We want to add an indoor delivery robot to the range: a low self-driving carrier with an open deck for a tote, and a screen console where people book in with a card or a code. It's for hospitals, arenas and office blocks, sold through our dealers at about 300 a year. Their technicians have to keep it running on site with hand tools.

It carries a lidded stacking box, 410 × 315 mm and 300 mm high, with a 364 × 274 mm foot. Rated load is 100 kg, on ramps up to 5 degrees. The deck must also take 300 kg on a level floor, because somebody will try it. I need 1.2 m/s, 8 hours on a charge, and charging by itself as well as from a hand plug. It has to turn round in a 1 m corridor and cross door sills and lift gaps with 15 mm steps. Keep it within 600 mm wide, 900 mm long and 900 mm high, and under 80 kg with the empty box. People will lean on the console, so it must stand up to a 300 N shove. Floors are hard and dry, with the public walking all round it, so it will be assessed to ISO 3691-4 for driverless trucks.

Aim for 9,000 dollars in parts and labour per robot, with no more than 30,000 dollars of tooling for the whole product. We're a sheet-metal and assembly shop with one skilled welder and no floor space for large fixtures, so don't count on either.

---

**What the brief comes to**

I estimate 62 kg with the empty box, so 162 kg laden. A 5 degree ramp pulls back with 162 × 9.81 × sin 5° = 139 N. To stop from 1.2 m/s within 0.75 m down that ramp takes another 162 × 1.2² / (2 × 0.75) = 156 N. At a grip of 0.6, the driven tyres must carry 295 / 0.6 = 490 N.

**Decisions**

1. **Console at one end, box behind it.** A 220 mm deep tower and the 410 mm box fit in a 770 mm body. A console bridging the deck would keep the box from being lifted straight up.

2. **Turning in 1 m: two driven wheels at mid-length.** The robot turns about its middle and sweeps 893 mm over the bumpers. The same body with a steered front wheel, turning about an axle on the rear caster line, would sweep 1,393 mm.

3. **Keeping load on the tyres: rockers.** Sprung drive wheels between fixed casters would need 490 N of spring. Empty, the robot weighs 608 N, so four casters would share 118 N. Instead, each drive wheel shares a rocker with a front caster.
   - The pivot is 140 mm ahead of the wheel. Driving forwards, the caster touches 110 mm ahead of the pivot, so the tyre takes 110/250 = 44% of the pivot's load, and grip grows with payload.
   - The whole deck lies behind the pivots, and the box's middle lies ahead of the rear casters, so its load presses on the pivots too.
   - A 1 N/mm spring, squeezed 48.5 mm, only adds grip.
   - I estimate about 560 N on the tyres with 100 kg, which leaves little margin over 490. So its map slows it to 0.8 m/s before each ramp down, and a tilt sensor on the control board checks this; a stop then needs (139 + 156 × 0.8² / 1.2²) / 0.6 = 347 N.

4. **Uneven floors: three supports.** With fixed rear casters, a bump under one can unload a pivot and its tyre. The rear casters therefore share a beam that rolls on a central 16 mm pin. A 15 mm step under one takes asin(15/320) = 2.7 degrees; rubber pads stop the roll at 3.
   - With 3,000 N in the box's position, the rear pair takes 3,000 × 232/412 = 1,689 N. With the robot's own weight that is about 0.91 kN per caster, rated at 1.47 kN.
   - The beam is milled from 6061-T6. At its 42 × 13 mm neck, with the wheels swung outwards, bending is 910 × 98 / 1,183 = 75 MPa, against a yield of 240.

5. **Torque: a geared wheel.** The ramp needs 139/2 × 0.07 = 4.9 N m per wheel. Two 1.6 N m motors driving directly would give 3.2 N m of the 9.7 needed.
   - Through a 9:1 planetary reducer at 90%, each wheel gets 13 N m, and 39 at peak, within the reducer's 40.
   - The 2 N m brake on the motor holds 18 N m at the wheel.
   - The reducer's bearings carry the wheel. The motor's 6001 and 6000 bearings carry only the rotor shaft and what sits on it.
   - A milled 6061 arm joins motor, reducer, pivot and caster.

6. **A shift within 80 kg: lithium.** The 48 V, 20 Ah pack holds 960 Wh and weighs 6 kg. Lead-acid at about 35 Wh/kg would weigh 27 kg and bring the robot to 83.

7. **Seeing people all round: a slot.** One 270 degree scanner leaves a blind side. Two safety scanners at opposite corners look out through a slot 168 to 194 mm above the floor. They guard 1.2 m ahead; stopping and reaction need an estimated 0.9. Scanners, stop buttons and bumper edges act on two channels of a safety relay, which removes drive torque and applies the brakes.

8. **One welder, no large fixtures: plates that locate each other.** The frame is mostly 3 mm S355 plate, laser cut. Most parts have tabs, usually 24 mm wide, that enter slots with 0.2 mm of play and hold them in position. Each hanger seat is drilled after welding, which sets the wheels parallel. The screws that hold deck and tower on their posts have 0.75 mm of play all round for the weldment's scatter.

9. **Covers within the tooling money: formed sheet.** An injection mould for a 770 × 500 mm shell would use up the tooling budget alone. The large covers are vacuum formed in 3 mm ABS and routed, with 1.5 to 6 degrees of draft. The tower's walls curve one way only, so they are cut flat and draped hot.

**Making, at 300 a year**

- Frame, skirts, tower frame: laser cut, bent, welded, powder coated.
- Arms, hangers, caster beam: milled 6061, the hangers' pin holes reamed in line.
- Motor housings, shafts, pins, posts: turned from bar.
- Treads: polyurethane moulded on the aluminium rims.
- Deck: 6.35 mm aluminium, with acetal corner stops for the box.
- Lenses: routed opal acrylic.
- Bought: casters, motor parts, reducers, brakes, battery, drivers, scanners, computer, screen, connectors, safety edges.

**Assembly, cables and service**

1. Weld and coat the frame. Build each drive on the bench.
2. Fit springs, drives, caster beam and belly plate from below.
3. Fit scanners, dock contacts, bumpers and posts, then the electronics tray.
4. Lower the shell, slot liner and deck rim over the posts. Add tower, cap and deck, then slide in the battery from the rear.

Each drive's two leads are clamped at the motor and run in a free bow to M12 plugs under the tray, because the wheel moves 14 mm up and 10 down. All tower leads share one plug; the lower shell's share another. A technician reaches the boards by lifting the deck plate, the battery through its hatch and a drive from below. The computer slides 20 mm forward first, to clear the deck rim.

**Check against the brief**

- Box: met; its foot has 1.5 mm of play on each side.
- 100 kg on 5 degrees: torque met, 13 N m against 4.9. Grip is to be tested.
- 300 kg on the level: casters and beam meet it by calculation with the load in the box's place; deck and notched welded frame are to be load tested. At the deck's rear edge, behind the casters, that load pulls the robot over backwards, so box and edge stand close to the tower, with 52 mm left for a hand. With the casters swung forwards, a deck 60 mm longer would let the load tip with 3,000 × 0.108 = 324 N m. On this one it tips with 3,000 × 0.048 = 144 N m, against an estimated 608 × 0.299 = 182 N m from the robot's own weight; the load test must include it. At the side edge, beside rear casters swung inward, 300 kg is missed: it tips with 3,000 × 0.044 = 132 N m, against an estimated 608 × 0.209 = 127 at most. The wider track below must cut that to 3,000 × 0.004 = 12 N m.
- Speed: met on the level, 1.2 m/s at 164 rpm.
- Running time: 960/110 = 8.7 hours by calculation, with a new pack and an estimated 110 W average; to be tested. The 24 V side alone draws 3.8 × 24 = 91 W of that, and once the pack has faded by 9% it falls short of 8 hours, so a larger one must be chosen.
- Charging: rear contacts and a hand socket are fitted; docking is to be tested.
- Size: met, 520 × 790 × 782 mm against 600 × 900 × 900. Turning: the body fits, sweeping 893 mm, and 936 mm once it is 600 mm wide. That leaves 32 mm a side, but the scanners guard 150 mm even at low speed. So for turning on the spot they switch to a tighter field that ends short of the walls, at a crawl and with the bumper edges live, which is to be tested.
- Mass: 62 kg estimated; weigh the first robot.
- 15 mm steps: the suspension has the travel, but climbing from a standstill with 100 kg is missed. A 100 mm caster needs 1.02 times its load as push: about 430 N for the front pair and 650 N for the rear, against 0.6 × 560 = 336 N of grip. It must arrive rolling, which is to be tested. Stopped at a step, it backs off and takes a run: 200 mm at 336 N gives 67 J, against 10 J to lift the rear pair. In a lift the back wall would trip the scanners' 1.2 m field, and at 0.3 m/s, up to which they guard 150 mm, the robot has only 162 × 0.3² / 2 = 7 J. So from there to 0.6 m/s they guard 0.4 m: stopping and reaction need 0.75/4 + 0.15/2 = 0.26 m there, and the robot has 162 × 0.6² / 2 = 29 J.
- 300 N shove: stability missed. Pushed sideways 700 mm up, the empty robot tips at 608 × 198/700 = 172 N or less. Braked, it starts to rock forwards at an estimated 86 N. Tower strength has little margin and is to be tested. The track must grow 40 mm a side, to the 600 mm limit, ballast bring the robot to 78 kg, and the console come down, which eases the tower too: with the casters swung inward, 178 mm from the middle, the shove may then act at most 78 × 9.81 × 178 / 300 = 454 mm up. Tipping forwards has to be worked out with it. Booking in that low, under the box's lid, must be tried on a mock-up. A console left at 700 mm would need 300 × 700 / (9.81 × 178) = 120 kg, so if people can't use the low one, the limits on width and mass must go back to the buyer. The model below has neither the wider track nor the ballast nor the low console, and must have them before release.
- ISO 3691-4: to be assessed, with measured stopping distances.
- Dealer service: partly met. Drives, casters, boards and battery come out with hand tools. Tape would have to be cut, so screen, keypad and card reader have M4 studs with nuts inside the cap, and the bumper edges are screwed on at the ends and along both sides. Quick change of a scanner is missed, because the base covers are closed rings: tower, rim, slot liner and lower shell must lift off first. The covers need a removable corner at each scanner. Where the formed shells part there, and what holds the loose corner, has to be worked out; the model doesn't have it.
- Cost and tooling: not costed; quotes must be set against 9,000 dollars a robot and 30,000 for tooling, and the weld hours for 300 frames a year against one welder. Formed covers, self-locating plates and bought casters serve them.

Three supports have a price. A 100 kg load more than about 140 mm off centre leans the body onto a beam pad, by estimate, and one tyre can lift. Two diagonal 15 mm bumps also bring the beam to its pad. The wider track eases both, but the grip that is left for braking stays open and has to be worked out with it. The corner stops keep the box central.

design.py (build123d, millimetres) builds the pieces and their assembly, and ends with product, the parts list, where each made piece names the folder of its shop programs. Its other words: bodies: what moves as one, the first standing still; joins: how the copies of a body hold; joints: a tree, each at 0 in the pose drawn; stops: copies that meet at the end of a range; couples: gears, screws, belts and cables; rolls: how it runs on the floor; springs: their two ends; cables: drawn only; order: each copy with the way it comes from, and how far; show: about six seconds of the product at work; along: threaded on before the wire is fixed; carries: the load of its use; yearly: how many are made in a year; spec: the ratings, loads, sizes and flows of such a product; drives: what moves each axis; tools: tool points with their payload. Part 1 of 5:

FILE: design.py
"""Indoor delivery robot: a differential-drive carrier with a console tower at its front (-y) and an open deck for a tote."""

import functools
import math

from build123d import *


# ---- Stock
WALL = 3  # ABS covers
SHEET, PLATE, FLAT, SLAB, BASE, THICK = 1.9, 3.04, 4.76, 6.35, 7.94, 9.53  # metal sheet
SHEET_BEND, PLATE_BEND = 2, 4  # inside radii
PCB = 1.6
LEAD_IN = 0.5
CLEAR = {3: 3.4, 4: 4.5, 5: 5.5, 6: 6.6}  # ISO 273
SUNK_HEAD = 2.24  # ISO 10642, in diameters
CLINCH = {3: (4.2, 6.3, 1.5), 4: (5.4, 7.9, 2), 6: (8.7, 11, 4)}  # hole, body, height
STANDOFF = {3: 4.2, 4: 7.1}
TAB, TAB_PLAY = 24, 0.2  # the chassis plates lock into each other before they are welded
PLUG_HOLE = 9  # passes the plug of a lamp

# ---- Base covers
WIDTH, LENGTH, CORNER = 500, 770, 60
Z_SHELL, Z_SLOT, Z_BAND, Z_RIM, Z_TOP, Z_DECK = 79, 168, 194, 216, 250, 256
SEAM = 0.8
SHELL_DRAFT, DRAFT = 1.5, 3  # upright walls lean in
SHELL_EDGE, BAND_EDGE, RIM_EDGE = 7, 6, 14
BAND_INSET = 0.5
CORE_X, CORE_Y, CORE_CUT, CORE_CORNER = 195, 330, 50, 32  # back wall of the scanner slot
CORE_FLANGE = 25
WINDOW_WIDTH, WINDOWS, SLIT = 64, ((104, 123), (144, 157)), (132.5, 134)
WINDOW_CUTTER, WINDOW_STANDOFF = 63, 13  # the windows' ends are splayed
SLOT_FLOOR, SLOT_FLOOR_INSET = 1, 9
PANE = (84, 64, 2)
STRIP_Y, STRIP_LENGTH, STRIP_HEIGHT, Z_STRIP = 108, 416, 13, 84
STRIP_NOTCH, STRIP_RAMP = 91, 30
LAMP = (44, 16, 24)
LAMP_PITCH = 30
LAMPS = [(166, -366, 0), (-231, 175, 270), (-166, 366, 180), (231, -175, 90)]  # x, y, turn
SONAR_HOLE, Z_SONAR, SONAR_PAIR, SONAR_BEZEL = 12, 207.5, 10, (36, 15, 1.2)
SONAR_DEPTH, CORNER_SONAR_DEPTH, SONAR_TAIL = 18, 10, (6, 4)  # the corner ones are short, and their lead leaves a tail upward
HATCH_HALF, Z_HATCH = 108, (82, 157)
PORTS = [(-135, 19), (-170, 16)]  # key switch and charging socket: x, hole
Z_PORT = 130
BUMPER_Z, BUMPER_HEIGHT, BUMPER_PROUD = 65, 22, 10
APRON, APRON_SEAT = 6, (9, 3)  # the edge goes on down the skirt, and feels a toe there; counterbores for its screws
APRON_SCREWS = {-1: [(x, 44) for x in (-175, 0, 175)], 1: [(x, 44) for x in (-175, 175)]}
APRON_NUT_Y, APRON_SILL_Y, Z_APRON = 190, 25, 44  # two more along each side: one in a clinch nut, one in the sill

# ---- Deck and tote
DECK_Y, DECK_WIDTH, DECK_LENGTH, DECK_CORNER = 80, 364, 436, 14  # it ends near the rear casters, so that a load on its edge cannot tip the robot
PLATEAU_MARGIN, PLATEAU_RAMP, PLATEAU_EDGE = 2, 7, 7
DECK_WELL = (322, 390, 20)  # the boards are reached through it when the deck plate is off
SEAL_INSET, SEAL_GROOVE, SEAL = 17, (4.8, 2.8), (4, 4)  # a sponge cord under the deck plate: groove and cord, wide and high
MAT, MAT_MARGIN, MAT_HOLE = 4, 17, 16  # holes over the deck's screws
TOTE, TOTE_FOOT, TOTE_Y = (315, 410, 300), (274, 364, 18), 92  # stacking box of the 400 x 300 class
STOP_LEG, STOP_WIDTH, STOP_HEIGHT, STOP_PLAY, STOP_CHAMFER = 44, 22, MAT + 15, 1.5, 8
STOP_HOLES = [(STOP_WIDTH - 7, STOP_WIDTH - STOP_LEG + 10), (STOP_WIDTH - STOP_LEG + 10, STOP_WIDTH - 7)]

# ---- Tower
TOWER_DEPTH = 220
TOWER_Y = (TOWER_DEPTH - LENGTH) / 2
Z_TOWER, Z_TRIM, Z_CAP, Z_CONSOLE = 280, 315, 556, 706  # the last two at the front face
SLOPE = 23
TRIM_INSET, TRIM_DRAFT, TRIM_EDGE = 5, 6, 6
NOTCH_FOOT, NOTCH_TOP, Z_NOTCH = 136, 112, 305
TOWER_WELL = (270, 140, 15)
TOWER_WELL_Y = -260
TOWER_SEAM_Y = -245
SEAM_STRIP = (30, 270, 2)
CAP_LAP, CAP_LAP_Y, LAP_REBATE = (50, 30, 4), -290, 1
CAP_LEAN, CAP_EDGE = 8, 30
CONSOLE_SHIFT = -12
PANEL, RECESS, RECESS_RAMP = (400, 144, 28), 2.5, 4
PANEL_SHEET = 3
BAR_LENGTH, BAR_HEIGHT, Z_BAR = 256, 16, 583
BAR_FLANGE, BAR_FLANGE_THICK, BAR_PLAY = 6, 4, 0.6
SCREEN, SCREEN_BODY, SCREEN_GLASS = (222, 136), (202, 122), (188, 116)
KEYPAD_AT, KEYPAD, KEYPAD_BODY = (160, 12), (64, 68), (54, 48)
READER_AT, READER, READER_BODY = (-158, 27), (42, 68), (34, 48)
SCREEN_STUDS, KEYPAD_STUDS, READER_STUDS, CONSOLE_STUD = (107, 25), (20, 30), (12, 30), 11  # M4 behind each bezel: half their pitches, and their length
BUTTON_AT, BUTTON_HOLE = (-158, -22), 19
STOP_Y, Z_STOP, STOP_HOLE = -295, 667, 22.5  # IEC 60947-5-1 panel hole

# ---- Tower frame and what it carries
FRAME_X, FRAME_FRONT, FRAME_LIP = 128, -362, 26
FRAME_TOP_END, FRAME_WINDOW = 72, (184, 76, 15)  # along the slope; for the console's cables
FRAME_BACK = TOWER_Y + TOWER_DEPTH / 2 - WALL
Z_TOWER_BASE = Z_TOP + WALL
Z_FRAME = Z_TOWER_BASE + BASE
Z_FOOT, Z_WEB, Z_LIP = Z_FRAME + FLAT, 274, (325, 630)
TOWER_BASE = (330, 174, 12)
FOOT_BAR, FOOT_BAR_X, FOOT_SCREW_X, FOOT_PITCH = (28, 168, 3), 135, 138, 140
FOOT_SCREWS = [(s * FOOT_SCREW_X, TOWER_Y + k * FOOT_PITCH / 2) for s in (-1, 1) for k in (-1, 1)]
TRIM_SCREWS = [(s * 152, y) for s in (-1, 1) for y in (-315, -235)]
BLOCK, INSERT_HOLE = 20, (5, 12)
BLOCKS = [(s * 100, z) for s in (-1, 1) for z in (345, 530)]
STAYS = [(s * 100, 620) for s in (-1, 1)]
SIDE_WINDOWS = [(385, 105), (510, 70)]  # z, height
SIDE_ARM_Y, Z_SIDE_ARMS, SIDE_ARM_HEIGHT, SIDE_ARM_TAB = -264, (456, 566), 30, 16
SIDE_BLOCK_X = WIDTH / 2 - WALL - BLOCK / 2
SIDE_BLOCKS = [(s * SIDE_BLOCK_X, z) for s in (-1, 1) for z in Z_SIDE_ARMS]
BACK_SCREWS = [(s * 143, z) for s in (-1, 1) for z in (350, 605)]
CAP_SCREWS = [(s * 115, v) for s in (-1, 1) for v in (-60, 60)]
CAP_HOLES = [(x, v) for x, _ in CAP_SCREWS[::2] for v in (-40, 0, 40)]  # they hold the cap on the router, and lie under the panel
FAN, FAN_PITCH, FAN_HEIGHT, FAN_GUARD = 60, 50, 25, 1.5
HARNESS_AT, HARNESS_WAY = (64, TOWER_WELL_Y), (48, 94, 15)
UNIT_EAR, UNIT_BASE = 6, 3  # a boxed unit's screws lie so far inside its sides, on a base so thick
ROUTER, Z_ROUTER = (110, 70, 26), 440
WEB_SCREWS = [(s * (ROUTER[0] / 2 - UNIT_EAR), Z_ROUTER) for s in (-1, 1)]
RESET_AT, RELEASE_AT = ((s * 85, 615) for s in (-1, 1))  # reset and brake release, in the rear shell above the tote
BUTTON_GUARD = (21, 27, 8)  # a collar round each: bore, outside, height
SPEAKER, Z_SPEAKER, SPEAKER_PITCH = 56, 595, 68
VENTS = [(s * 65, 400 + 14 * k) for s in (-1, 1) for k in range(5)]
ANTENNA_X, Z_ANTENNA = 165, 470

# ---- Chassis
Z_FLOOR, Z_SKIRT, SKIRT_INSET = 30, 94, 8
Z_PAN = Z_FLOOR + PLATE
SPINE_X, SPINE_END = 77, 364
SPINE_OUT = SPINE_X + PLATE
Z_RAIL = 153
Z_RAIL_TOP = Z_RAIL + PLATE
RAIL_X, RAIL_END, RAIL_CUT, RAIL_NOTCH = 186, 322, 30, (174, 36)  # the notch clears the tyre
ARCH_HALF, Z_ARCH, WELL_ROUND = 44, 124, 30
PIVOT_Y, Z_PIVOT = -140, 55  # the rockers' axis, between front caster and drive wheel; all of the deck lies behind it
CASTER_X, CASTER_Y, Z_CASTER = 160, 272, 118
RIB_SPAN = 70
ARCH_Y, CASTER_RIB_Y = ((y - RIB_SPAN / 2, y + RIB_SPAN / 2) for y in (PIVOT_Y, CASTER_Y))
RIB_Y, TIE_Y, GUSSET_Y, Z_BULKHEAD, TIE_HEIGHT = 188, -288, (-272, -56, 56, 125), 140, 48
CASTER_RIB = [(88, 72), (106, 97), (140, 116)]  # x, z: its edge keeps clear of the wheels as they swivel and rise
ROCKER_WAY, Z_ROCKER_WAY, ARCH_X = (118, 202), 112, 226  # x, in the floor and between the legs of the arch ribs
SPINE_TABS, SHELF_TABS, Z_RIB_TAB, Z_BULKHEAD_TAB, GUSSET_TAB = (-340, PIVOT_Y, 120, 340), (130, 340), 116, 56, 10
Z_SEAT, SEAT_TAB = Z_RAIL - THICK, 40  # underside of the drive plates
DRILL_WAY = (12, 40, 5)  # in each rail, over its drive plate's inner row of holes
WEB_WINDOW_AT, WEB_WINDOW = (-228, 88), (50, 70, 15)
SILL, SILL_X = (230, 25), WIDTH / 2 - SKIRT_INSET - SHEET - SLAB
BELLY, BELLY_Y = (156, 248, 8), -205
BELLY_SCREWS = [(s * 62, BELLY_Y + k * 115) for s in (-1, 1) for k in (-1, 0, 1)]
BAY_WINDOWS, BAY_WINDOW = [(0, y) for y in (130, 200)], (100, 50, 20)  # in the shelf, under the battery
CASTER_WHEEL, CASTER_WIDTH, CASTER_TRAIL, CASTER_WELL = 100, 48, 22, 154
CASTER_HEAD, CASTER_STEM = 52, (12, 20)
Z_GUSSET = 130.7
POST_X, POST_FLATS, POST_STUD, POST_RELIEF, POST_THREAD = 100, 15.875, 10, (4.6, 2), 14
POST_HOLE = 7.5  # leaves each post's screw 0.75 all round, for the weldment's scatter
DECK_POSTS = [(s * POST_X, y) for s in (-1, 1) for y in (-88, 112, 255)]
TOWER_POSTS = [(s * POST_X, y) for s in (-1, 1) for y in (TIE_Y, -202)]
RIM_INSET = 11
RIM_SCREWS = [(s * x, DECK_Y + y) for s in (-1, 1) for x, y in (*((DECK_WIDTH / 2 - RIM_INSET, y) for y in (-170, 0, 170)), *((60, e * (DECK_LENGTH / 2 - RIM_INSET)) for e in (-1, 1)))]
COVER_SCREWS = [(s * 178, y) for s in (-1, 1) for y in (-240, 60, 240)]
TRAY_SCREWS = [(s * 150, y) for s in (-1, 1) for y in (-250, 100, 265)]
RAIL_STANDOFF = 12
Z_TRAY, TRAY_INSET = Z_RAIL + RAIL_STANDOFF, CORE_FLANGE + 4
Z_TRAY_TOP = Z_TRAY + PLATE
MOTOR_WAY, ENCODER_WAY = (104, 170), (130, -76)  # each drive's leads plug in there, from below
MOTOR_WAYS, ENCODER_WAYS = ([(s * x, y) for s in (-1, 1)] for x, y in (MOTOR_WAY, ENCODER_WAY))
COUPLER, COUPLER_WAY = (16, 18), 22  # its barrel; the hole in the rail
LEAD_PLUG, LEAD_PLUG_THREAD = (15, 42), (12, 8)  # IEC 61076-2 M12, 50 long in all
LEAD_WAY = 26  # in each web, for the encoder's lead
LOOM_WAYS, LOOM_WAY = [(s * 134, y) for s in (-1, 1) for y in (-213, 213)], 38
Y_HATCH, BATTERY_EARS = 378, (2 * HATCH_HALF, 38, 2)
Y_EAR = Y_HATCH - BATTERY_EARS[2]
Z_EAR = 125
HATCH_SCREWS = [(s * 100, Z_EAR + z) for s in (-1, 1) for z in (-11, 11)]
BATTERY, Z_SHELF = (146, 300, 70), 79
BATTERY_Y, Z_BATTERY = Y_HATCH - BATTERY[1], Z_SHELF + PLATE
BATTERY_GUIDE, BATTERY_GUIDE_Y = (280, 24), 224
BRIDGE, BRIDGE_Y, BATTERY_PAD = (192, 20, 3), 91, (120, 14, 6)
Z_SOCKET, SOCKET_PITCH, SOCKET_FLOAT = 112, 56, 1.5
SOCKET_FLANGE, SOCKET_BUSH = 3, (6, 3.3, 12, 1)  # the bush: sleeve and length, collar and thickness
DOCK_BLOCK, Z_DOCK, DOCK_PITCH, DOCK_COUNTERBORE = (140, 20, 6), 42, 124, (8, 2.5)
CONTACT, CONTACT_X, CONTACT_PITCH, CONTACT_SUNK = (44, 14, 4.76), 29, 26, 3
WASHER, LOCK_WASHER, NUT = (4.3, 9, 0.8), (4.3, 9, 0.5), (4, 7, 3.2)  # ISO 7089, DIN 137 and ISO 4032 M4: bore, outside, height
TERMINAL, TERMINAL_WAY = (4, 10, 8), 10  # lengths: thread in the contact, hexagon, thread for the lug; its hole in the block
LUG, LUG_BARREL = (4.3, 8, 0.8), (4.5, 6, 14)  # the barrel: across, from, to

# ---- Sensors and electrics
SCANNER_X, SCANNER_Y, Z_SCANNER = 198, 333, 116  # rear right, and front left; each looks out along its corner's diagonal, its own x
SCANNER, SCANNER_BODY, SCANNER_HEAD, SCANNER_PLAY = (80, 95), 47, 62, 3
SCANNER_WAY = SCANNER_HEAD + 2 * SCANNER_PLAY
SCANNER_HOLES = [(24, 0), (-4, 30), (-4, -30)]
SCANNER_FEET, SCANNER_LUG = [(-16, -55), (-16, 55), (-66, 55)], (-6, 64)  # it hangs from the rail on three sprung screws; the first two level it, 2 mm each way
SCANNER_STANDOFF, KEY_WAY = 25, 6  # a 3 mm hexagon key reaches those two from the open slot, with all covers on
LEVEL_OUTER, LEVEL_WIRE, LEVEL_COILS, LEVEL_FREE, LEVEL_FITTED = 12, 1.6, 10, 51, Z_RAIL - Z_SCANNER  # 80 N each, on a scanner of 6 N
Y_SENSORS = -350  # front face of the camera bracket
CAMERA, RANGE_SENSOR = (90, 20, 25), (58, 22, 25)
Z_RANGE_SENSOR, Z_CAMERA = (sum(w) / 2 for w in WINDOWS)
SENSOR_SCREWS = [(s * 22, z) for z in (Z_RANGE_SENSOR, Z_CAMERA) for s in (-1, 1)]
CAMERA_FEET = [(s * 30, Y_SENSORS + 14) for s in (-1, 1)]
CONVERTER_Y, CONVERTER = -270, (110, 74, 32)
CONTACTOR_Y, CONTACTOR = PIVOT_Y, (52, 44, 58)
FLOOR_UNIT_SCREWS = [(s * (size[0] / 2 + 7), y) for y, size in ((CONVERTER_Y, CONVERTER), (CONTACTOR_Y, CONTACTOR)) for s in (-1, 1)]
FLOOR_WINDOWS = [((0, CONVERTER_Y + 2), (142, 86, 5)), ((0, CONTACTOR_Y - 2), (86, 58, 5))]  # both units come up through these
COMPUTER_AT, COMPUTER = (0, 228), (150, 130, 48)
DRIVER_AT, DRIVER = [(s * 126, 30) for s in (-1, 1)], (72, 112, 34)
SWITCH_AT, HUB_AT, SMALL_BOX = (126, -145), (-45, -255), (70, 76, 24)
RELAY_AT, RELAY = (-126, -145), (70, 90, 36)
SHELL_SOCKET_AT, SHELL_SOCKET, SHELL_PLUG = (-140, 160), (48, 44, 20), (22, 40, 22)
SHELL_WAY_Y, SHELL_WAY = 122, (48, 26, 4)  # a notch in the tray's left edge, which the lower shell's loom drops into
TOWER_SOCKET_AT, TOWER_SOCKET, TOWER_PLUG = (54, -255), (64, 60, 24), (38, 56, 26)
TOP_PORT, SONAR_PORT = 11, 8  # square; a sonar's plug passes the sonar's hole
PORT_HEIGHT, PORT_PROUD = 12, 5
COMPUTER_PORTS = {"camera": -55, "speaker": -33, "link": -11, "supply": 11, "screen": 33, "switch": 55}  # x, on the front end
DRIVER_PORTS = {"supply": (-12, -1), "encoder": (12, -1), "motor": (-9, 1), "bus": (9, 1)}  # x, end
RELAY_PORTS = dict(zip(("front scanner", "front bumper", "stops", "rear scanner", "rear bumper", "coil", "cord", "right encoder", "precharge", "left encoder", "board"),
                       ((x, y) for y in (-35, -14, 14, 35) for x in (-20, 0, 20))))
SHELL_PORTS = {"cord": -16, "lamps": -8, "socket": 0, "key": 8, "push": 16}  # x, on the socket's rear end
TOWER_PORTS = {"stops": -22, "release": -13, "board": -4, "speaker": 4, "screen": 13, "router": 22}  # x, on the socket's rear end
SWITCH_PORTS = {"supply": (-20, -20), "router": (0, -20), "front scanner": (20, -20), "computer": (-20, 15), "rear scanner": (20, 15)}
HUB_PORTS = dict(zip((1, 2, 3, 4, "board", 5, 6, 7, 8), ((-24, -26), (-8, -26), (8, -26), (24, -26), (0, 0), (-24, 26), (-8, 26), (8, 26), (24, 26))))
ROUTER_PORTS = (-35, 0, 35)
FLOOR_PORT, STUD_PITCH, STUD_HEIGHT = 17, 26, 8
TRAY_BOXES = [(COMPUTER_AT, COMPUTER), *((at, DRIVER) for at in DRIVER_AT), *((at, SMALL_BOX) for at in (SWITCH_AT, HUB_AT)), (RELAY_AT, RELAY), (TOWER_SOCKET_AT, TOWER_SOCKET), (SHELL_SOCKET_AT, SHELL_SOCKET)]
UNIT_SCREWS = [(x + s * (size[0] / 2 - UNIT_EAR), y) for (x, y), size in TRAY_BOXES for s in (-1, 1)]
CONTROL_AT, CONTROL_BOARD = (0, 40), (130, 110)
POWER_AT, POWER_BOARD, MAIN_FUSE_AT = (-26, -100), (168, 110), (0, 12)  # its origin is the middle of its heavy copper
CONTROL_HOLES = [(a * 43, b * 33) for a in (-1, 1) for b in (-1, 1)]
POWER_HOLES = [(s * x, y) for s in (-1, 1) for x, y in ((22, -22), (36, 33))] + [(104, s * 30) for s in (-1, 1)]
BOARD_SCREWS = [(at[0] + x, at[1] + y) for at, spots in ((CONTROL_AT, CONTROL_HOLES), (POWER_AT, POWER_HOLES)) for x, y in spots]
BOARD_STANDOFF = 10
Z_BOARDS = Z_TRAY + BOARD_STANDOFF
POWER_PLUGS = {"battery": (0, 44), "contactor": (0, -26), "left driver": (-48, -2), "right driver": (48, -2), "key": (48, 20), "socket": (-50, 20), "dock": (-22, 48),
               "converter": (100, 46), "control": (80, 49), "safety": (104, 15), "push": (104, -8), "release": (66, -49), "left brake": (84, -49), "right brake": (98, -49)}
CONTROL_PLUGS = {
    "tower": (-46, -46), "range sensor": (-28, -46), "battery": (-14, -46), "sonar hub": (2, -46), "power": (22, -46), "supply": (46, -46),
    "lamps": (-56, -22), "left strip": (-56, -6), "left driver": (-56, 18), "right strip": (56, -6), "right driver": (56, 18),
    "safety": (-38, 46), "link": (-11, 46), "computer": (11, 46), "switch": (45, 46)}
TRAY_SLOTS, TRAY_SLOT = [(0, -185), (0, -30)], (134, 28, 10)

# ---- Suspension. Each swing arm is a rocker, with a front caster at one end and a drive wheel at the other, so that the load presses the tyres down.
# The rear casters share a beam that rolls on a central pin. The body stands on that pin and both pivots, so that a bump lifts none of the three
WHEEL, WHEEL_WIDTH = 140, 40
Z_AXLE = WHEEL / 2
ARM_MID, ARM_BEAM, ARM_THICK = CASTER_X, 24, 20  # ARM_THICK: between motor and reducer
ARM_X = ARM_MID + ARM_THICK / 2  # the reducer's seat
ARM_DISC, ARM_EYE, ARM_WAIST, ARM_PAD = 98, 38, 31, (22, 14)  # the waist's top lies so far over the pivot; the caster's pad: thick, and long past the stem
ARM_SEAT, ARM_WINDOW = 100, ((84, -5), 36)  # length of the motor's seat; middle and diameter
NOSE_END, NOSE_THICK, NOSE_HOLE, NOSE_SHIFT = -92, 12, 18, 2  # the hole lies behind the rod, and swings toward it
BUMP, DROOP = 5.75, 4  # degrees, drive wheel up and down; a 15 mm sill takes 4.3 and 2.3, a 5 degree ramp 3.4
PIVOT, PIVOT_PLAY, SET_SCREW = 16, 0.04, (4, 10)
SET_SCREW_DROP = (PIVOT - PIVOT_PLAY) / 2 + SET_SCREW[1]
BUSH_OUTER, BUSH_LENGTH, BUSH_FLANGE, BUSH_COLLAR, BUSH_GRIP = 22, 9, 28, 3, 0.04  # ISO 2795
HANGER, CHEEKS, HANGER_BELOW, FORK_ABOVE = (76.2, 38.1), 50, 19, 36
FORK = ARM_BEAM + 2 * BUSH_COLLAR + 0.4
HANGER_PITCH = (64, 26)
HANGER_HOLES = [(a * HANGER_PITCH[0] / 2, b * HANGER_PITCH[1] / 2) for a in (-1, 1) for b in (-1, 1)]
DOWELS, DOWEL, DOWEL_SUNK = [(s * HANGER_PITCH[0] / 2, 0) for s in (-1, 1)], (5, 16), 9
DOWEL_TIGHT, DOWEL_FREE = 4.97, 5.03
CHEEK_MID = (CHEEKS + FORK) / 4
CLIP_GROOVE, CLIP_WIDTH, CLIP = 12, 1.35, (23, 1.3)  # DIN 6799
SPRING_Y, SPRING_OUTER, SPRING_WIRE, SPRING_COILS, SPRING_FREE = 72, 25, 2, 13, 122  # 1 N/mm, 50 N: it only adds grip
GUIDE_FLANGE, GUIDE_LENGTH, CUP_FLOOR = 1.5, 36, 2
Z_NOSE = Z_AXLE + NOSE_THICK / 2
Z_SPRING = Z_NOSE + CUP_FLOOR
SPRING_FITTED = Z_RAIL - GUIDE_FLANGE - Z_SPRING
ROD, ROD_HEAD, ROD_THREAD, DROOP_PAD = 7.938, 26, 12, 4
Z_DROOP = Z_PIVOT + (Z_NOSE - NOSE_THICK - Z_PIVOT) / math.cos(math.radians(DROOP)) - (SPRING_Y - PIVOT_Y + ROD_HEAD / 2) * math.tan(math.radians(DROOP))
BUFFER, BUFFER_STUD = (20, 20), 10
BEAM_ROLL, BEAM_PAD = 3, (20, 36, 6)  # degrees each way, until a pad meets its rail; a 15 mm sill under one rear caster takes 2.7
BEAM_WIDTH, BEAM_END, Z_BEAM_HEEL = 42, 12, 60  # BEAM_END: past each stem
BEAM_ARCH, BEAM_NECK, BEAM_CLIMB = 56, 13, 60  # each leg passes between caster wheels and battery: its radius over the wheels, least depth, degrees
BEAM_FORK = BEAM_WIDTH + 2 * BUSH_COLLAR + 1  # between the rear bulkheads
BULKHEAD_Y = tuple(CASTER_Y + s * (BEAM_FORK + BASE) / 2 for s in (-1, 1))
BULKHEAD_BORE = PIVOT + 0.2  # leaves the pin room for the weldment's scatter
Z_BEAM_WAY, SHELF_WAIST, GUIDE_NOTCH = 104, 100, 14  # webs, shelf and battery guides are notched over the beam's legs
PIN_WAY_Y, PIN_WAY = 215, (50, 220, 20)  # in the floor, for the beam's pin with its clip and set screws
DOCK_LEAD_X, DOCK_LEAD_WAY = 60, 16  # an arch in the foot of each rear bulkhead

# ---- Geared wheel, along its own z: outward, from the arm's outer face
RATIO = 9
PILOT, PILOT_PLAY = 50, 0.04
MOTOR_OUTER, STATOR_OUTER, STATOR_BORE, WINDING_OUTER = 88, 76, 45, 72
MOTOR_WALL, MOTOR_BACK = -32, -76  # inside of the end wall; open end
STACK, WINDING = (-65, -39), 6
ROTOR_OUTER, ROTOR_SEAT, ROTOR = 44, 20, (-66, -38)
FRONT_BEARING, REAR_BEARING = (12, 28, 8, 17.1), (10, 26, 8, 15.1)  # 6001 and 6000: bore, outside, width, inner ring
BALL, RACEWAY = 4.76, 0.8
SHIELD_FRONT, SHIELD_FLANGE, SHIELD_BACK = -73, -82, -84
WAVE, WAVE_PRESSED = 1.5, 0.2
BRAKE, BRAKE_BACK = 58, -106
SHAFT_END, SHAFT_TIP, SHAFT_STUB, SHAFT_FLAT = -108, -2, 10, 4  # SHAFT_FLAT: from the axis
MAGNET = (6, 3)  # magnetised across its diameter; the shaft round it is non-magnetic
ENCODER, ENCODER_SPACER, ENCODER_PLUG, BRAKE_PLUG = 46, 5, -14.5, 17  # the plugs' y
COVER_BORE, COVER_WALL, COVER_FLANGE, COVER_END = 62, 4, 4, -123
LEAD, Z_POWER_LEAD, Z_SIGNAL_LEAD = 6, -69, -112
GLAND, GLAND_THREAD, GLAND_SEAT = (12, 19), (10, 5), (15.875, 0.7)  # across flats and high; M10 x 1; its milled flat, wide and deep
REDUCER_FLANGE, REDUCER_FLANGE_THICK, REDUCER_BODY, REDUCER_FACE, REDUCER_PILOT = 92, 7, 64, 40, 30
SUN, SUN_ROOM = 18, 0.3  # the reducer has no input bearing
RIM_OUTER, RIM_BORE, RIM_WEB = 124, 112, 8
RIM_FRONT = REDUCER_FACE + RIM_WEB
RIM_BACK = RIM_FRONT - WHEEL_WIDTH


def ring_of(diameter, count, start=0):
    return [(diameter / 2 * math.cos(a), diameter / 2 * math.sin(a)) for a in (math.radians(start + 360 * k / count) for k in range(count))]


MOTOR_SCREWS, MOTOR_COUNTERBORE = ring_of(66, 4, 45), (9.5, 5.5)
REDUCER_SCREWS = ring_of(78, 4)
WHEEL_SCREWS = ring_of(46, 5, 90)
SHIELD_SCREWS, SHIELD_THREAD = ring_of(82, 4, 45), 12
RIM_WINDOWS, RIM_WINDOW = ring_of(84, 5, 54), 16
BRAKE_SCREWS = ring_of(50, 3)  # clear of both plugs on the encoder board
ENCODER_SCREWS = ring_of(36, 2)

RISE, RUN = math.tan(math.radians(SLOPE)), math.cos(math.radians(SLOPE))
CAP_HEIGHT = Z_CONSOLE - Z_CAP - SEAM
BELOW, ABOVE = (Align.CENTER, Align.CENTER, Align.MAX), (Align.CENTER, Align.CENTER, Align.MIN)
CUT = Mode.SUBTRACT


# ======== Shared features


def rounded(width, length, radius, inset=0):
    with BuildSketch() as outline:
        RectangleRounded(width - 2 * inset, length - 2 * inset, radius - inset)
    return outline.sketch


def figure(corners, radius=0):
    """A polygon, with its corners rounded."""
    with BuildSketch() as outline:
        with BuildLine():
            Polyline(*corners, close=True)
        make_face()
        if radius:
            fillet(outline.vertices(), radius)
    return outline.sketch


def bent(middle, thickness, radius):
    """The section of a bent sheet along its middle line, with square bends of that inside radius."""
    line = [Vector(p) for p in middle]
    left = [(b - a).normalized().rotate(Axis.Z, 90) * (thickness / 2) for a, b in zip(line, line[1:])]
    shifts = [left[0], *(a + b for a, b in zip(left, left[1:])), left[-1]]
    with BuildSketch() as section:
        with BuildLine():
            Polyline(*(p + s for p, s in zip(line, shifts)), *[p - s for p, s in zip(line, shifts)][::-1], close=True)
        make_face()
        for corner, shift, before, after in zip(line[1:], shifts[1:], left, left[1:]):
            inward = shift if before.cross(after).Z > 0 else -shift
            fillet(section.vertices().sort_by_distance(corner - inward)[0], radius + thickness)
            fillet(section.vertices().sort_by_distance(corner + inward)[0], radius)
    return section.sketch


def pad(plane, sketch, depth, mode=Mode.ADD):
    """Extrudes a sketch along the plane's normal."""
    extrude(plane * sketch, amount=abs(depth), dir=plane.z_dir * math.copysign(1, depth), mode=mode)


def level(z, x=0, y=0):
    return Plane((x, y, z), (1, 0, 0), (0, 0, 1))


def across(y):
    """The plane of x and z at y; it looks to the front."""
    return Plane.XZ.offset(-y)


def bores(plane, spots, diameter, depth):
    """Holes that go in against the plane's normal."""
    with Locations(*(plane.location * Pos(*spot) for spot in spots)):
        Cylinder(diameter / 2, depth, align=BELOW, mode=CUT)


def sunk_bores(plane, spots, screw, depth):
    """Clearance holes for ISO 10642 screws."""
    with Locations(*(plane.location * Pos(*spot) for spot in spots)):
        CounterSinkHole(CLEAR[screw] / 2, SUNK_HEAD * screw / 2, depth, 90)


def slots(plane, spots, width, height, radius, depth):
    """Windows with round corners that go in against the plane's normal."""
    for spot in spots:
        pad(plane, Pos(*spot) * rounded(width, height, radius), -depth, CUT)


def mortises(plane, spots, width, height, depth):
    """Slots for tabs of that size."""
    with Locations(*(plane.location * Pos(*spot) for spot in spots)):
        Box(width + TAB_PLAY, height + TAB_PLAY, depth, align=BELOW, mode=CUT)


def tabs(plane, spots, width, height, depth):
    with Locations(*(plane.location * Pos(*spot) for spot in spots)):
        Box(width, height, depth, align=ABOVE)


def turned(profile):
    """Revolves (radius, z) corners about z; a third number is a chamfer."""
    with BuildSketch(Plane.XZ) as section:
        with BuildLine():
            Polyline(*(p[:2] for p in profile), close=True)
        make_face()
        for corner in (p for p in profile if len(p) > 2):
            chamfer(section.vertices().sort_by_distance(corner[:2])[0], corner[2])
    revolve(section.sketch, Axis.Z)


def sleeve(bore, outer, z0, z1):
    turned([(bore / 2, z0), (outer / 2, z0), (outer / 2, z1), (bore / 2, z1)])


def drafted(outline, z0, z1, draft, edge, y=0):
    """A block that leans in from z0 to z1, where its edge is rounded."""
    way = 1 if z1 > z0 else -1
    with BuildPart() as block:
        extrude(Plane((0, y, z0), (1, 0, 0), (0, 0, way)) * outline, amount=abs(z1 - z0), taper=draft)
        fillet(block.edges().group_by(Axis.Z)[-1 if way > 0 else 0], edge)
    return block.part


def lean(height, draft):
    return height * math.tan(math.radians(draft))


def facing(point, normal, x=(1, 0, 0)):
    normal = Vector(normal).normalized()
    x = Vector(x) if abs(Vector(x).dot(normal)) < 0.9 else Vector(0, 1, 0)
    return Plane(point, x - normal * x.dot(normal), normal)


# ======== Base covers: vacuum formed ABS. Each has a form, whose inset is 0 outside and WALL inside; foot runs on past the trim line.


def plan(inset=0):
    return rounded(WIDTH, LENGTH, CORNER, inset)


def core_plan(inset=0):
    """The slot's back wall: its corners are cut off for the scanners."""
    x, y, cut = CORE_X - inset, CORE_Y - inset, CORE_CUT - inset * (2 - math.sqrt(2))
    half = [(x - cut, -y), (x, cut - y), (x, y - cut), (x - cut, y)]
    return figure(half + [(-a, -b) for a, b in half], max(CORE_CORNER - inset, 8))


def shell_wall(end, x, z):
    """The outer face of the lower shell at its front (-1) or rear (1)."""
    return facing((x, end * (LENGTH / 2 - lean(z - Z_SHELL, SHELL_DRAFT)), z), (0, end, lean(1, SHELL_DRAFT)), (-end, 0, 0))


def lamp_place(x, y, turn):
    return Location((x, y, Z_SLOT), (0, 0, turn))


LAMP_HOLES = [(-LAMP_PITCH / 2, 0), (LAMP_PITCH / 2, 0)]
LAMP_SCREWS = [tuple((lamp_place(*lamp) * Pos(*hole)).position)[:2] for lamp in LAMPS for hole in LAMP_HOLES]
SCANNERS = [(-SCANNER_X, -SCANNER_Y), (SCANNER_X, SCANNER_Y)]
SCANNER_PLACES = [Location((*at, Z_SCANNER), (0, 0, turn)) for at, turn in zip(SCANNERS, (225, 45))]


def by_scanner(spots, place=SCANNER_PLACES[1]):
    """Where a scanner's own (x, y) lie in the robot."""
    return [tuple((place * Pos(*spot)).position)[:2] for spot in spots]


SCANNER_POSTS, KEY_WAYS = ([at for place in SCANNER_PLACES for at in by_scanner(feet, place)] for feet in (SCANNER_FEET, SCANNER_FEET[:2]))


def shell_form(inset=0, foot=0):
    return drafted(plan(inset - lean(foot, SHELL_DRAFT)), Z_SHELL - foot, Z_SLOT - inset, SHELL_DRAFT, SHELL_EDGE - inset)


def window_sweep():
    """Where the cutter's middle runs for the front windows: y, and half its travel."""
    return -LENGTH / 2 - WINDOW_STANDOFF, WINDOW_WIDTH / 2 - math.sqrt((WINDOW_CUTTER / 2) ** 2 - (WINDOW_STANDOFF + 2) ** 2)


def strip_notch():
    """The notch for a side light, as (y, z)."""
    front, rear = STRIP_Y - STRIP_LENGTH / 2 - 3, STRIP_Y + STRIP_LENGTH / 2 + 3
    return [(front - STRIP_RAMP, Z_SHELL), (front, STRIP_NOTCH), (rear, STRIP_NOTCH), (rear, Z_SHELL)]


def make_lower_shell():
    with BuildPart() as shell:
        add(shell_form())
        add(shell_form(WALL, 1), mode=CUT)
        pad(level(Z_SLOT), core_plan(CORE_FLANGE), -WALL, CUT)
        bores(level(Z_SLOT), SCANNERS, SCANNER_WAY, WALL)
        bores(level(Z_SLOT), KEY_WAYS, KEY_WAY, WALL)
        bores(level(Z_SLOT), COVER_SCREWS, CLEAR[4], WALL)
        bores(level(Z_SLOT), LAMP_SCREWS, CLEAR[3], WALL)
        bores(level(Z_SLOT), [lamp[:2] for lamp in LAMPS], PLUG_HOLE, WALL)
        y, travel = window_sweep()
        for low, high in (*WINDOWS, SLIT):
            with BuildSketch(level(low, 0, y)):
                SlotCenterToCenter(2 * travel, WINDOW_CUTTER)
            extrude(amount=high - low, mode=CUT)
        pad(Plane.YZ.offset(-WIDTH), figure(strip_notch()), 2 * WIDTH, CUT)
        with Locations((0, LENGTH / 2, Z_HATCH[1] + 1)):
            Box(2 * HATCH_HALF + 2, 20, Z_HATCH[1], align=BELOW, mode=CUT)
        for x, hole in PORTS:
            bores(shell_wall(1, x, Z_PORT).offset(1), [(0, 0)], hole + 0.5, 2 * WALL)
    return shell.part


def make_window_pane():
    """Dark infrared-clear acrylic behind both front windows."""
    with BuildPart() as pane:
        pad(Plane.XY, rounded(PANE[0], PANE[1], 4), PANE[2])
    return pane.part


def liner_form(inset=0, foot=0):
    with BuildPart() as form:
        add(drafted(plan(BAND_INSET + inset - lean(foot, DRAFT)), Z_RIM + foot, Z_BAND + inset, DRAFT, BAND_EDGE - inset))
        add(drafted(core_plan(inset), Z_BAND + WALL + 1, Z_SLOT + inset, DRAFT, BAND_EDGE - inset))
        step = form.faces().filter_by(Axis.Z).sort_by(Axis.Z)[1]
        fillet(step.inner_wires()[0].edges(), 5 + inset)
    return form.part


def make_slot_floor():
    """A matt sheet on the floor of the slot, so that it throws nothing back at the scanners."""
    with BuildPart() as floor:
        pad(level(Z_SLOT), plan(SLOT_FLOOR_INSET), SLOT_FLOOR)
        pad(level(Z_SLOT), core_plan(2), SLOT_FLOOR, CUT)
        bores(level(Z_SLOT + SLOT_FLOOR), SCANNERS, SCANNER_WAY, SLOT_FLOOR)
        bores(level(Z_SLOT + SLOT_FLOOR), KEY_WAYS, KEY_WAY, SLOT_FLOOR)
        for lamp in LAMPS:
            pad(Plane(lamp_place(*lamp)), Pos(0, -5) * rounded(LAMP[0] + 1, LAMP[1] + 11, 4), SLOT_FLOOR, CUT)
    return floor.part


def sonar_planes():
    """A pair in the middle of each end, and one at each corner."""
    inset, tilt = BAND_INSET + lean(Z_RIM - Z_SONAR, DRAFT), -lean(1, DRAFT)
    reach = (CORNER - inset) * math.sqrt(0.5)
    planes = []
    for end in (-1, 1):
        corners = [facing((s * (WIDTH / 2 - CORNER + reach), end * (LENGTH / 2 - CORNER + reach), Z_SONAR), (s * math.sqrt(0.5), end * math.sqrt(0.5), tilt), (s, -end, 0)) for s in (-1, 1)]
        pair = [facing((s * SONAR_PAIR, end * (LENGTH / 2 - inset), Z_SONAR), (0, end, tilt)) for s in (-1, 1)]
        planes += [corners[0], *pair, corners[1]]
    return planes


def make_slot_liner():
    """The dark sensor band, the slot's roof and its back wall, in one tub."""
    with BuildPart() as liner:
        add(liner_form())
        add(liner_form(WALL, 1), mode=CUT)
        pad(level(Z_SLOT), core_plan(CORE_FLANGE), WALL, CUT)
        bores(level(Z_SLOT + WALL), COVER_SCREWS, CLEAR[4], WALL)
        bores(level(Z_BAND + WALL), SCANNERS, SCANNER_WAY, WALL)
        for plane in sonar_planes():
            bores(plane.offset(1), [(0, 0)], SONAR_HOLE, 2 * WALL)
    return liner.part


def rim_form(inset=0, foot=0):
    shrink = inset * math.tan(math.atan2(Z_DECK - Z_TOP, PLATEAU_RAMP) / 2)
    with BuildPart() as form:
        add(drafted(plan(inset - lean(foot, DRAFT)), Z_RIM + SEAM - foot, Z_TOP - inset, DRAFT, RIM_EDGE - inset))
        plateau = level(Z_TOP - inset, 0, DECK_Y) * rounded(DECK_WIDTH, DECK_LENGTH, DECK_CORNER, shrink - PLATEAU_MARGIN - PLATEAU_RAMP)
        extrude(plateau, amount=Z_DECK - Z_TOP, taper=math.degrees(math.atan2(PLATEAU_RAMP, Z_DECK - Z_TOP)))
        for k, radius in ((-2, PLATEAU_EDGE + inset), (-1, PLATEAU_EDGE - inset)):
            flat = form.faces().filter_by(Axis.Z).sort_by(Axis.Z)[k]
            fillet((flat.inner_wires() or [flat.outer_wire()])[0].edges(), radius)
    return form.part


def make_deck_rim():
    with BuildPart() as rim:
        add(rim_form())
        add(rim_form(WALL, 1), mode=CUT)
        slots(level(Z_DECK), [(0, DECK_Y)], *DECK_WELL, WALL)
        slots(level(Z_TOP), [(0, TOWER_WELL_Y)], *TOWER_WELL, WALL)
        bores(level(Z_DECK), RIM_SCREWS, CLEAR[4], WALL)
        bores(level(Z_TOP), TRIM_SCREWS, CLEAR[4], WALL)
    return rim.part


def safety_edge(screws):
    """A safety edge round one end of the skirt: an EPDM profile over two switch strips, one in its bead and one in its apron."""
    low = Z_FLOOR - BUMPER_Z
    with BuildPart() as edge:
        pad(level(-BUMPER_HEIGHT / 2), plan(-BUMPER_PROUD), BUMPER_HEIGHT)
        fillet(edge.edges().filter_by(Plane.XY), BUMPER_HEIGHT / 2 - 2)
        pad(level(low), plan(SKIRT_INSET - APRON), -low)
        fillet(edge.edges().group_by(Axis.Z)[0], APRON / 2)
        pad(level(low), plan(SKIRT_INSET), BUMPER_HEIGHT - low, CUT)
        split(bisect_by=across(-1), keep=Keep.TOP)
        face, spots = across(SKIRT_INSET - APRON - LENGTH / 2), [(x, z - BUMPER_Z) for x, z in screws]
        bores(face, spots, CLEAR[4], APRON)
        bores(face, spots, *APRON_SEAT)
        for s in (-1, 1):
            side = facing((s * (WIDTH / 2 - SKIRT_INSET + APRON), 0, Z_APRON - BUMPER_Z), (s, 0, 0))
            for hole in ((CLEAR[4], APRON), APRON_SEAT):
                bores(side, [(-APRON_NUT_Y, 0), (-APRON_SILL_Y, 0)], *hole)
    return edge.part


def make_bumper():
    return safety_edge(APRON_SCREWS[-1])


def make_rear_bumper():
    """Its apron is notched for the dock block."""
    with BuildPart() as edge:
        add(safety_edge(APRON_SCREWS[1]))
        with Locations((0, -LENGTH / 2, Z_DOCK + DOCK_BLOCK[1] / 2 + 1 - BUMPER_Z)):
            Box(DOCK_BLOCK[0] + 2, 4 * SKIRT_INSET, 2 * DOCK_BLOCK[1], align=BELOW, mode=CUT)
    return edge.part


SIDE_LED = (STRIP_LENGTH - 16, 8, 2.5)
BAR_LED = (BAR_LENGTH - 8, 8, 2.5)
SIDE_POCKET = (STRIP_LENGTH - 4, STRIP_HEIGHT - 3.4, 4)


def make_side_diffuser():
    """Opal bar over a side light; its back is z = 0."""
    with BuildPart() as diffuser:
        with BuildSketch():
            SlotOverall(STRIP_LENGTH, STRIP_HEIGHT)
        extrude(amount=SKIRT_INSET)
        with BuildSketch():
            SlotOverall(*SIDE_POCKET[:2])
        extrude(amount=SIDE_POCKET[2], mode=CUT)
    return diffuser.part


def make_led_strip(size):
    with BuildPart() as strip:
        Box(size[0], size[1], 1, align=ABOVE)
        with Locations((0, 0, 1)), GridLocations(25, 0, int(size[0] // 25), 1):
            Box(5, 5, size[2] - 1, align=ABOVE)
    return strip.part


def make_slot_lamp():
    with BuildPart() as lamp:
        pad(Plane.XY, rounded(LAMP[0], LAMP[1], 4), LAMP[2])
        fillet(lamp.edges().group_by(Axis.Z)[-1], 2)
        bores(level(8), LAMP_HOLES, 3, 8)
    return lamp.part


def make_sonar(depth=SONAR_DEPTH):
    with BuildPart() as head:
        barrel, barb = SONAR_HOLE / 2 - 0.05, SONAR_HOLE / 2 + 0.4
        turned([(0, -depth), (barrel, -depth, 1), (barrel, -8), (barb, -WALL - 1), (barb, -WALL - 0.4), (barrel, -WALL - 0.4), (barrel, 0), (7.5, 0), (7.5, 1.2, 0.6), (5, 1.2), (5, 0.6), (0, 0.6)])
    return head.part


def make_corner_sonar():
    """With an oval bezel that lies round the band's corner."""
    width, height, thick = SONAR_BEZEL
    radius = CORNER - BAND_INSET
    with BuildPart() as head:
        with BuildSketch(across(height / 2)):
            with Locations((0, -radius)):
                Circle(radius + thick)
                Circle(radius, mode=CUT)
        extrude(amount=height)
        with BuildSketch(level(-2 * WALL)):
            SlotOverall(width, height - 0.2)
        extrude(amount=4 * WALL, mode=Mode.INTERSECT)
        bores(level(thick), [(0, 0)], 10, 0.6)
        add(make_sonar(CORNER_SONAR_DEPTH))
        sleeve(0, SONAR_TAIL[0], -CORNER_SONAR_DEPTH - SONAR_TAIL[1], -CORNER_SONAR_DEPTH)
    return head.part


SONAR_PLANES = sonar_planes()
CORNER_SONARS, END_SONARS = ([plane for k, plane in enumerate(SONAR_PLANES) if k % 4 in places] for places in ((0, 3), (1, 2)))


# ======== Deck and tote


STOP_PLACES = [Location((a * (TOTE_FOOT[0] / 2 + STOP_PLAY), TOTE_Y + b * (TOTE_FOOT[1] / 2 + STOP_PLAY), Z_DECK + SLAB), (0, 0, turn)) for a, b, turn in ((1, 1, 0), (-1, 1, 90), (-1, -1, 180), (1, -1, 270))]
STOP_SCREWS = [tuple((place * Pos(*hole)).position)[:2] for place in STOP_PLACES for hole in STOP_HOLES]


def seal_ring(width):
    """A band of that width along the deck's seal."""
    outline = lambda inset: rounded(DECK_WIDTH - 2 * SEAL_INSET, DECK_LENGTH - 2 * SEAL_INSET, DECK_CORNER, inset)
    return outline(-width / 2) - outline(width / 2)


def make_deck_plate():
    with BuildPart() as deck:
        pad(level(Z_DECK, 0, DECK_Y), rounded(DECK_WIDTH, DECK_LENGTH, DECK_CORNER), SLAB)
        pad(level(Z_DECK, 0, DECK_Y), seal_ring(SEAL_GROOVE[0]), SEAL_GROOVE[1], CUT)
        bores(level(Z_DECK + SLAB), DECK_POSTS, POST_HOLE, SLAB)
        sunk_bores(level(Z_DECK + SLAB), RIM_SCREWS, 4, SLAB)
        bores(level(Z_DECK + SLAB), STOP_SCREWS, 4, SLAB)
    return deck.part

def make_deck_seal():
    """Square sponge cord, squeezed by 30% on the rim."""
    with BuildPart() as seal:
        pad(Plane.XY, seal_ring(SEAL[0]), -SEAL[1])
    return seal.part


def make_deck_mat():
    with BuildPart() as mat:
        pad(level(0, 0, DECK_Y), rounded(DECK_WIDTH - 2 * MAT_MARGIN, DECK_LENGTH - 2 * MAT_MARGIN, 8), MAT)
        for place in STOP_PLACES:
            x, y, z = (place * Pos(STOP_WIDTH - STOP_LEG / 2, STOP_WIDTH - STOP_LEG / 2)).position
            slots(level(MAT), [(x + math.copysign(MAT_MARGIN / 2, x), y + math.copysign(MAT_MARGIN / 2, y))], STOP_LEG + MAT_MARGIN + 4, STOP_LEG + MAT_MARGIN + 4, 4, MAT)
        bores(level(MAT), DECK_POSTS, MAT_HOLE, MAT)
    return mat.part


STOP_CORNER = 8  # inside, round the tote's foot


def stop_outline():
    near, far = STOP_WIDTH - STOP_LEG, STOP_WIDTH
    with BuildSketch() as outline:
        add(figure([(0, 0), (0, near), (far, near), (far, far), (near, far), (near, 0)]))
        fillet(outline.vertices().sort_by_distance((0, 0))[0], STOP_CORNER)
        fillet(outline.vertices().sort_by_distance((far, far))[0], DECK_CORNER / 2)
    return outline.sketch


def make_tote_stop():
    """A corner whose chamfer leads the tote's foot in."""
    with BuildPart() as stop:
        pad(Plane.XY, stop_outline(), STOP_HEIGHT)
        funnel = level(STOP_HEIGHT, -STOP_LEG, -STOP_LEG) * rounded(2 * STOP_LEG, 2 * STOP_LEG, STOP_CORNER, -STOP_CHAMFER)
        extrude(funnel, amount=-STOP_CHAMFER, taper=45, mode=CUT)
        sunk_bores(level(STOP_HEIGHT), STOP_HOLES, 4, STOP_HEIGHT)
    return stop.part


def make_tote():
    (width, length, height), foot, rib, wall = TOTE, TOTE_FOOT[2], 12, 2.5
    top = height - 8
    with BuildPart() as tote:
        pad(Plane.XY, rounded(TOTE_FOOT[0], TOTE_FOOT[1], 10), foot)
        pad(level(foot), rounded(width, length, 16, rib), top - foot)
        for z, thick in ((foot, 5), (top - 26, 4), (top - 4, 4)):
            pad(level(z), rounded(width, length, 16), thick)
        with Locations((0, 0, foot)):
            with GridLocations(0, 88, 1, 5):
                Box(width - 2, 8, top - foot, align=ABOVE)
            with GridLocations(84, 0, 4, 1):
                Box(8, length - 2, top - foot, align=ABOVE)
        pad(level(foot + wall), rounded(width, length, 16, rib + wall), top, CUT)
        pad(level(wall), rounded(TOTE_FOOT[0], TOTE_FOOT[1], 10, wall), foot, CUT)
        slots(across(-length / 2), [(0, top - 48)], 70, 26, 10, length)
    return tote.part


def make_tote_lid():
    with BuildPart() as lid:
        pad(level(-12), rounded(*TOTE[:2], 16, -3), 20)
        fillet(lid.edges().group_by(Axis.Z)[-1], 3)
        pad(level(-12), rounded(*TOTE[:2], 16, -0.5), 12, CUT)
        pad(level(2.5), rounded(TOTE_FOOT[0], TOTE_FOOT[1], 10, -2), 6, CUT)
    return lid.part


# ======== Tower covers


def trim_form(inset=0, foot=0):
    outline = rounded(WIDTH, TOWER_DEPTH, CORNER, TRIM_INSET + inset - lean(foot, TRIM_DRAFT))
    return drafted(outline, Z_TRIM + foot, Z_TOP + inset, TRIM_DRAFT, TRIM_EDGE - inset, TOWER_Y)


def make_foot_trim():
    with BuildPart() as trim:
        add(trim_form())
        add(trim_form(WALL, 1), mode=CUT)
        slots(level(Z_TOWER_BASE), [(0, TOWER_WELL_Y)], *TOWER_WELL, WALL)
        bores(level(Z_TOWER_BASE), TRIM_SCREWS, CLEAR[4], WALL)
    return trim.part


def shoulder(y):
    """The height of the line between the white tower and the cap."""
    return Z_CAP + (y + LENGTH / 2) * RISE


def tower_wrap(end):
    """The front (-1) or rear (1) wall with its corners and sides, bent hot from flat sheet; its top edge follows the cap."""
    x, y = WIDTH / 2 - CORNER, TOWER_Y + end * (TOWER_DEPTH / 2 - CORNER)
    touch = CORNER - (WALL if end > 0 else 0)  # the face that comes nearest to the cap
    top, seam = shoulder(y + end * touch), TOWER_SEAM_Y + end * SEAM / 2
    with BuildPart() as corner:
        with BuildSketch(level(Z_TOWER, x, y)):
            Circle(CORNER)
            Circle(CORNER - WALL, mode=CUT)
            Rectangle(CORNER, CORNER, align=(Align.MIN, Align.MIN if end > 0 else Align.MAX), mode=Mode.INTERSECT)
        extrude(amount=shoulder(y + CORNER) - Z_TOWER)
        sections = []
        for angle in range(-15, 106, 15):
            out = Vector(math.cos(math.radians(angle)), end * math.sin(math.radians(angle)), 0)
            plane = Plane((x, y, shoulder(y + out.Y * touch)), out, out.cross(Vector(0, 0, 1)))
            sections.append(plane * figure([(CORNER - 10, 0), (CORNER + 10, 0), (CORNER + 10, 90), (CORNER - 10, 90)]))
        loft(sections, mode=CUT)
    with BuildPart() as wrap:
        pad(across(y + end * CORNER), figure([(-x, Z_TOWER), (x, Z_TOWER), (x, top), (-x, top)]), end * WALL)
        add([corner.part, corner.part.mirror(Plane.YZ)])
        for s in (-1, 1):
            pad(Plane.YZ.offset(s * WIDTH / 2), figure([(y, Z_TOWER), (seam, Z_TOWER), (seam, shoulder(seam)), (y, shoulder(y))]), -s * WALL)
    return wrap.part


def make_front_shell():
    with BuildPart() as shell:
        add(tower_wrap(-1))
        with BuildSketch(across(-LENGTH / 2)) as notch:
            add(figure([(-NOTCH_FOOT, Z_TOWER), (NOTCH_FOOT, Z_TOWER), (NOTCH_TOP, Z_NOTCH), (-NOTCH_TOP, Z_NOTCH)]))
            fillet(notch.vertices().group_by(Axis.Y)[-1], 8)
        extrude(amount=WALL, dir=(0, 1, 0), mode=CUT)
    return shell.part


SPEAKER_SCREWS = [(s * SPEAKER_PITCH / 2, Z_SPEAKER) for s in (-1, 1)]


def make_rear_shell():
    """With vents, the speaker's grille and the holes for reset and brake release."""
    inside = across(FRAME_BACK)
    with BuildPart() as shell:
        add(tower_wrap(1))
        bores(inside, BACK_SCREWS, CLEAR[4], WALL)
        bores(inside, SPEAKER_SCREWS, CLEAR[3], WALL)
        bores(inside, [RESET_AT, RELEASE_AT], BUTTON_HOLE + 0.3, WALL)
        bores(inside, [(x, Z_SPEAKER + z) for x, z in [(0, 0)] + ring_of(18, 6) + ring_of(36, 12)], 4, WALL)
        with BuildSketch(inside):
            with Locations(*VENTS):
                SlotOverall(80, 6)
        extrude(amount=WALL, dir=(0, 1, 0), mode=CUT)
    return shell.part


def make_seam_strip():
    """Bonded in the front shell."""
    with BuildPart() as strip:
        pad(Plane.XY, rounded(SEAM_STRIP[0], SEAM_STRIP[1], 3), SEAM_STRIP[2])
    return strip.part


def make_cap_lap():
    """Bonded along the top of the front shell's side."""
    length, height, thick = CAP_LAP
    with BuildPart() as lap:
        pad(Plane.XY, rounded(length, height, 3), -thick)
        with Locations((0, height / 4, 0)):
            Box(length, height / 2, LAP_REBATE, align=BELOW, mode=CUT)
    return lap.part


def make_shell_block():
    """Bonded in a cover, with a heat-set insert."""
    with BuildPart() as block:
        Box(BLOCK, BLOCK, BLOCK, align=BELOW)
        bores(Plane.XY, [(0, 0)], *INSERT_HOLE)
    return block.part


def slope(z):
    """The plane through the tower's middle that meets its front face at z."""
    return Plane((0, TOWER_Y, z + TOWER_DEPTH / 2 * RISE), (1, 0, 0), (0, -RISE, 1))


CONSOLE = Plane(slope(Z_CONSOLE).location * Pos(0, CONSOLE_SHIFT))  # the cap's top face
PANEL_TOP = CONSOLE.offset(PANEL_SHEET - RECESS)
BAR_PLANE = facing((0, -LENGTH / 2 + (Z_BAR - Z_CAP - SEAM) * CAP_LEAN / (CAP_HEIGHT + CAP_LEAN * RISE), Z_BAR), (0, -CAP_HEIGHT - CAP_LEAN * RISE, CAP_LEAN))
STOP_PLANES = [facing((s * (WIDTH / 2 - CAP_LEAN * (Z_STOP - shoulder(STOP_Y) - SEAM) / CAP_HEIGHT), STOP_Y, Z_STOP), (s * CAP_HEIGHT, -CAP_LEAN * RISE, CAP_LEAN)) for s in (-1, 1)]


def cap_section(height, inset=0):
    """The cap's outline, that far above its rim."""
    inset += CAP_LEAN * height / CAP_HEIGHT
    return rounded(WIDTH - 2 * inset, (TOWER_DEPTH - 2 * inset) / RUN, (CORNER - inset) * (1 + 1 / RUN) / 2)


def cap_form(inset=0, foot=0):
    spread = inset * math.tan(math.atan2(RECESS, RECESS_RAMP) / 2)
    with BuildPart() as form:
        loft([slope(Z_CAP + SEAM + h) * cap_section(h, inset) for h in (-foot, CAP_HEIGHT - inset / RUN)], ruled=True)
        fillet(form.faces().sort_by(Axis((0, 0, 0), CONSOLE.z_dir))[-1].edges(), CAP_EDGE - inset)
        mouth = CONSOLE.offset(-inset) * rounded(*PANEL, -LEAD_IN - spread - RECESS_RAMP)
        extrude(mouth, amount=-RECESS, taper=math.degrees(math.atan2(RECESS_RAMP, RECESS)), mode=CUT)
        for k, radius in ((-1, 2 * WALL - inset), (-2, WALL + inset)):
            flat = form.faces().filter_by(CONSOLE).sort_by(Axis((0, 0, 0), CONSOLE.z_dir))[k]
            fillet((flat.inner_wires() or [flat.outer_wire()])[0].edges(), radius)
    return form.part


CONSOLE_WINDOWS = [((0, 0), SCREEN_BODY), (KEYPAD_AT, KEYPAD_BODY), (READER_AT, READER_BODY)]


def four(half, at=(0, 0)):
    """Four places round a middle, at half their pitches from it."""
    return [(at[0] + a * half[0], at[1] + b * half[1]) for a in (-1, 1) for b in (-1, 1)]


CONSOLE_STUDS = four(SCREEN_STUDS) + four(KEYPAD_STUDS, KEYPAD_AT) + four(READER_STUDS, READER_AT)


def make_cap():
    floor = CONSOLE.offset(-RECESS)
    with BuildPart() as cap:
        add(cap_form())
        add(cap_form(WALL, 1), mode=CUT)
        for at, (width, height) in CONSOLE_WINDOWS:
            slots(floor.offset(1), [at], width + 3, height + 3, 5, WALL + 2)
        bores(floor.offset(1), [BUTTON_AT], BUTTON_HOLE + 11, WALL + 2)
        bores(floor, CAP_HOLES + CONSOLE_STUDS, CLEAR[4], WALL + 1)
        with BuildSketch(BAR_PLANE.offset(1)):
            SlotOverall(BAR_LENGTH + BAR_PLAY, BAR_HEIGHT + BAR_PLAY)
        extrude(amount=-2 * WALL, mode=CUT)
        for plane in STOP_PLANES:
            bores(plane.offset(1), [(0, 0)], STOP_HOLE, 2 * WALL)
    return cap.part


def make_top_panel():
    with BuildPart() as panel:
        pad(Plane.XY, rounded(*PANEL), -PANEL_SHEET)
        for at, (width, height) in CONSOLE_WINDOWS:
            slots(Plane.XY, [at], width + 1, height + 1, 4, PANEL_SHEET)
        bores(Plane.XY, [BUTTON_AT], BUTTON_HOLE + 0.3, PANEL_SHEET)
        bores(Plane.XY, CONSOLE_STUDS, CLEAR[4], PANEL_SHEET)
    return panel.part


def make_light_bar():
    """Opal lens; its flange is bonded behind the cap's wall at z = 0."""
    with BuildPart() as lens:
        with BuildSketch():
            SlotOverall(BAR_LENGTH + 2 * BAR_FLANGE, BAR_HEIGHT + 2 * BAR_FLANGE)
        extrude(amount=-BAR_FLANGE_THICK)
        with BuildSketch():
            SlotOverall(BAR_LENGTH, BAR_HEIGHT)
        extrude(amount=WALL + 1)
    return lens.part


def panel_unit(bezel, body, depth, studs):
    """A unit that drops into the top panel and lies on its bezel, with four studs behind it."""
    with BuildPart() as unit:
        pad(Plane.XY, rounded(*bezel, 6), 2)
        chamfer(unit.edges().group_by(Axis.Z)[-1], 0.8)
        pad(Plane.XY, rounded(*body, 4), -depth)
        with Locations(*four(studs)):
            Cylinder(NUT[0] / 2, CONSOLE_STUD, align=BELOW)
    return unit.part


def make_screen_case():
    with BuildPart() as case:
        add(panel_unit(SCREEN, SCREEN_BODY, 16, SCREEN_STUDS))
        slots(level(2), [(0, 0)], *SCREEN_GLASS, 1, 1.5)
    return case.part


def make_screen_glass():
    with BuildPart() as glass:
        pad(level(0.5), rounded(*SCREEN_GLASS, 1), 1.5)
    return glass.part


def make_keypad():
    with BuildPart() as keypad:
        add(panel_unit(KEYPAD, KEYPAD_BODY, 14, KEYPAD_STUDS))
        with BuildSketch(level(2)):
            with GridLocations(14, 16, 4, 3):
                RectangleRounded(10, 11, 2.5)
        extrude(amount=1.5)
    return keypad.part
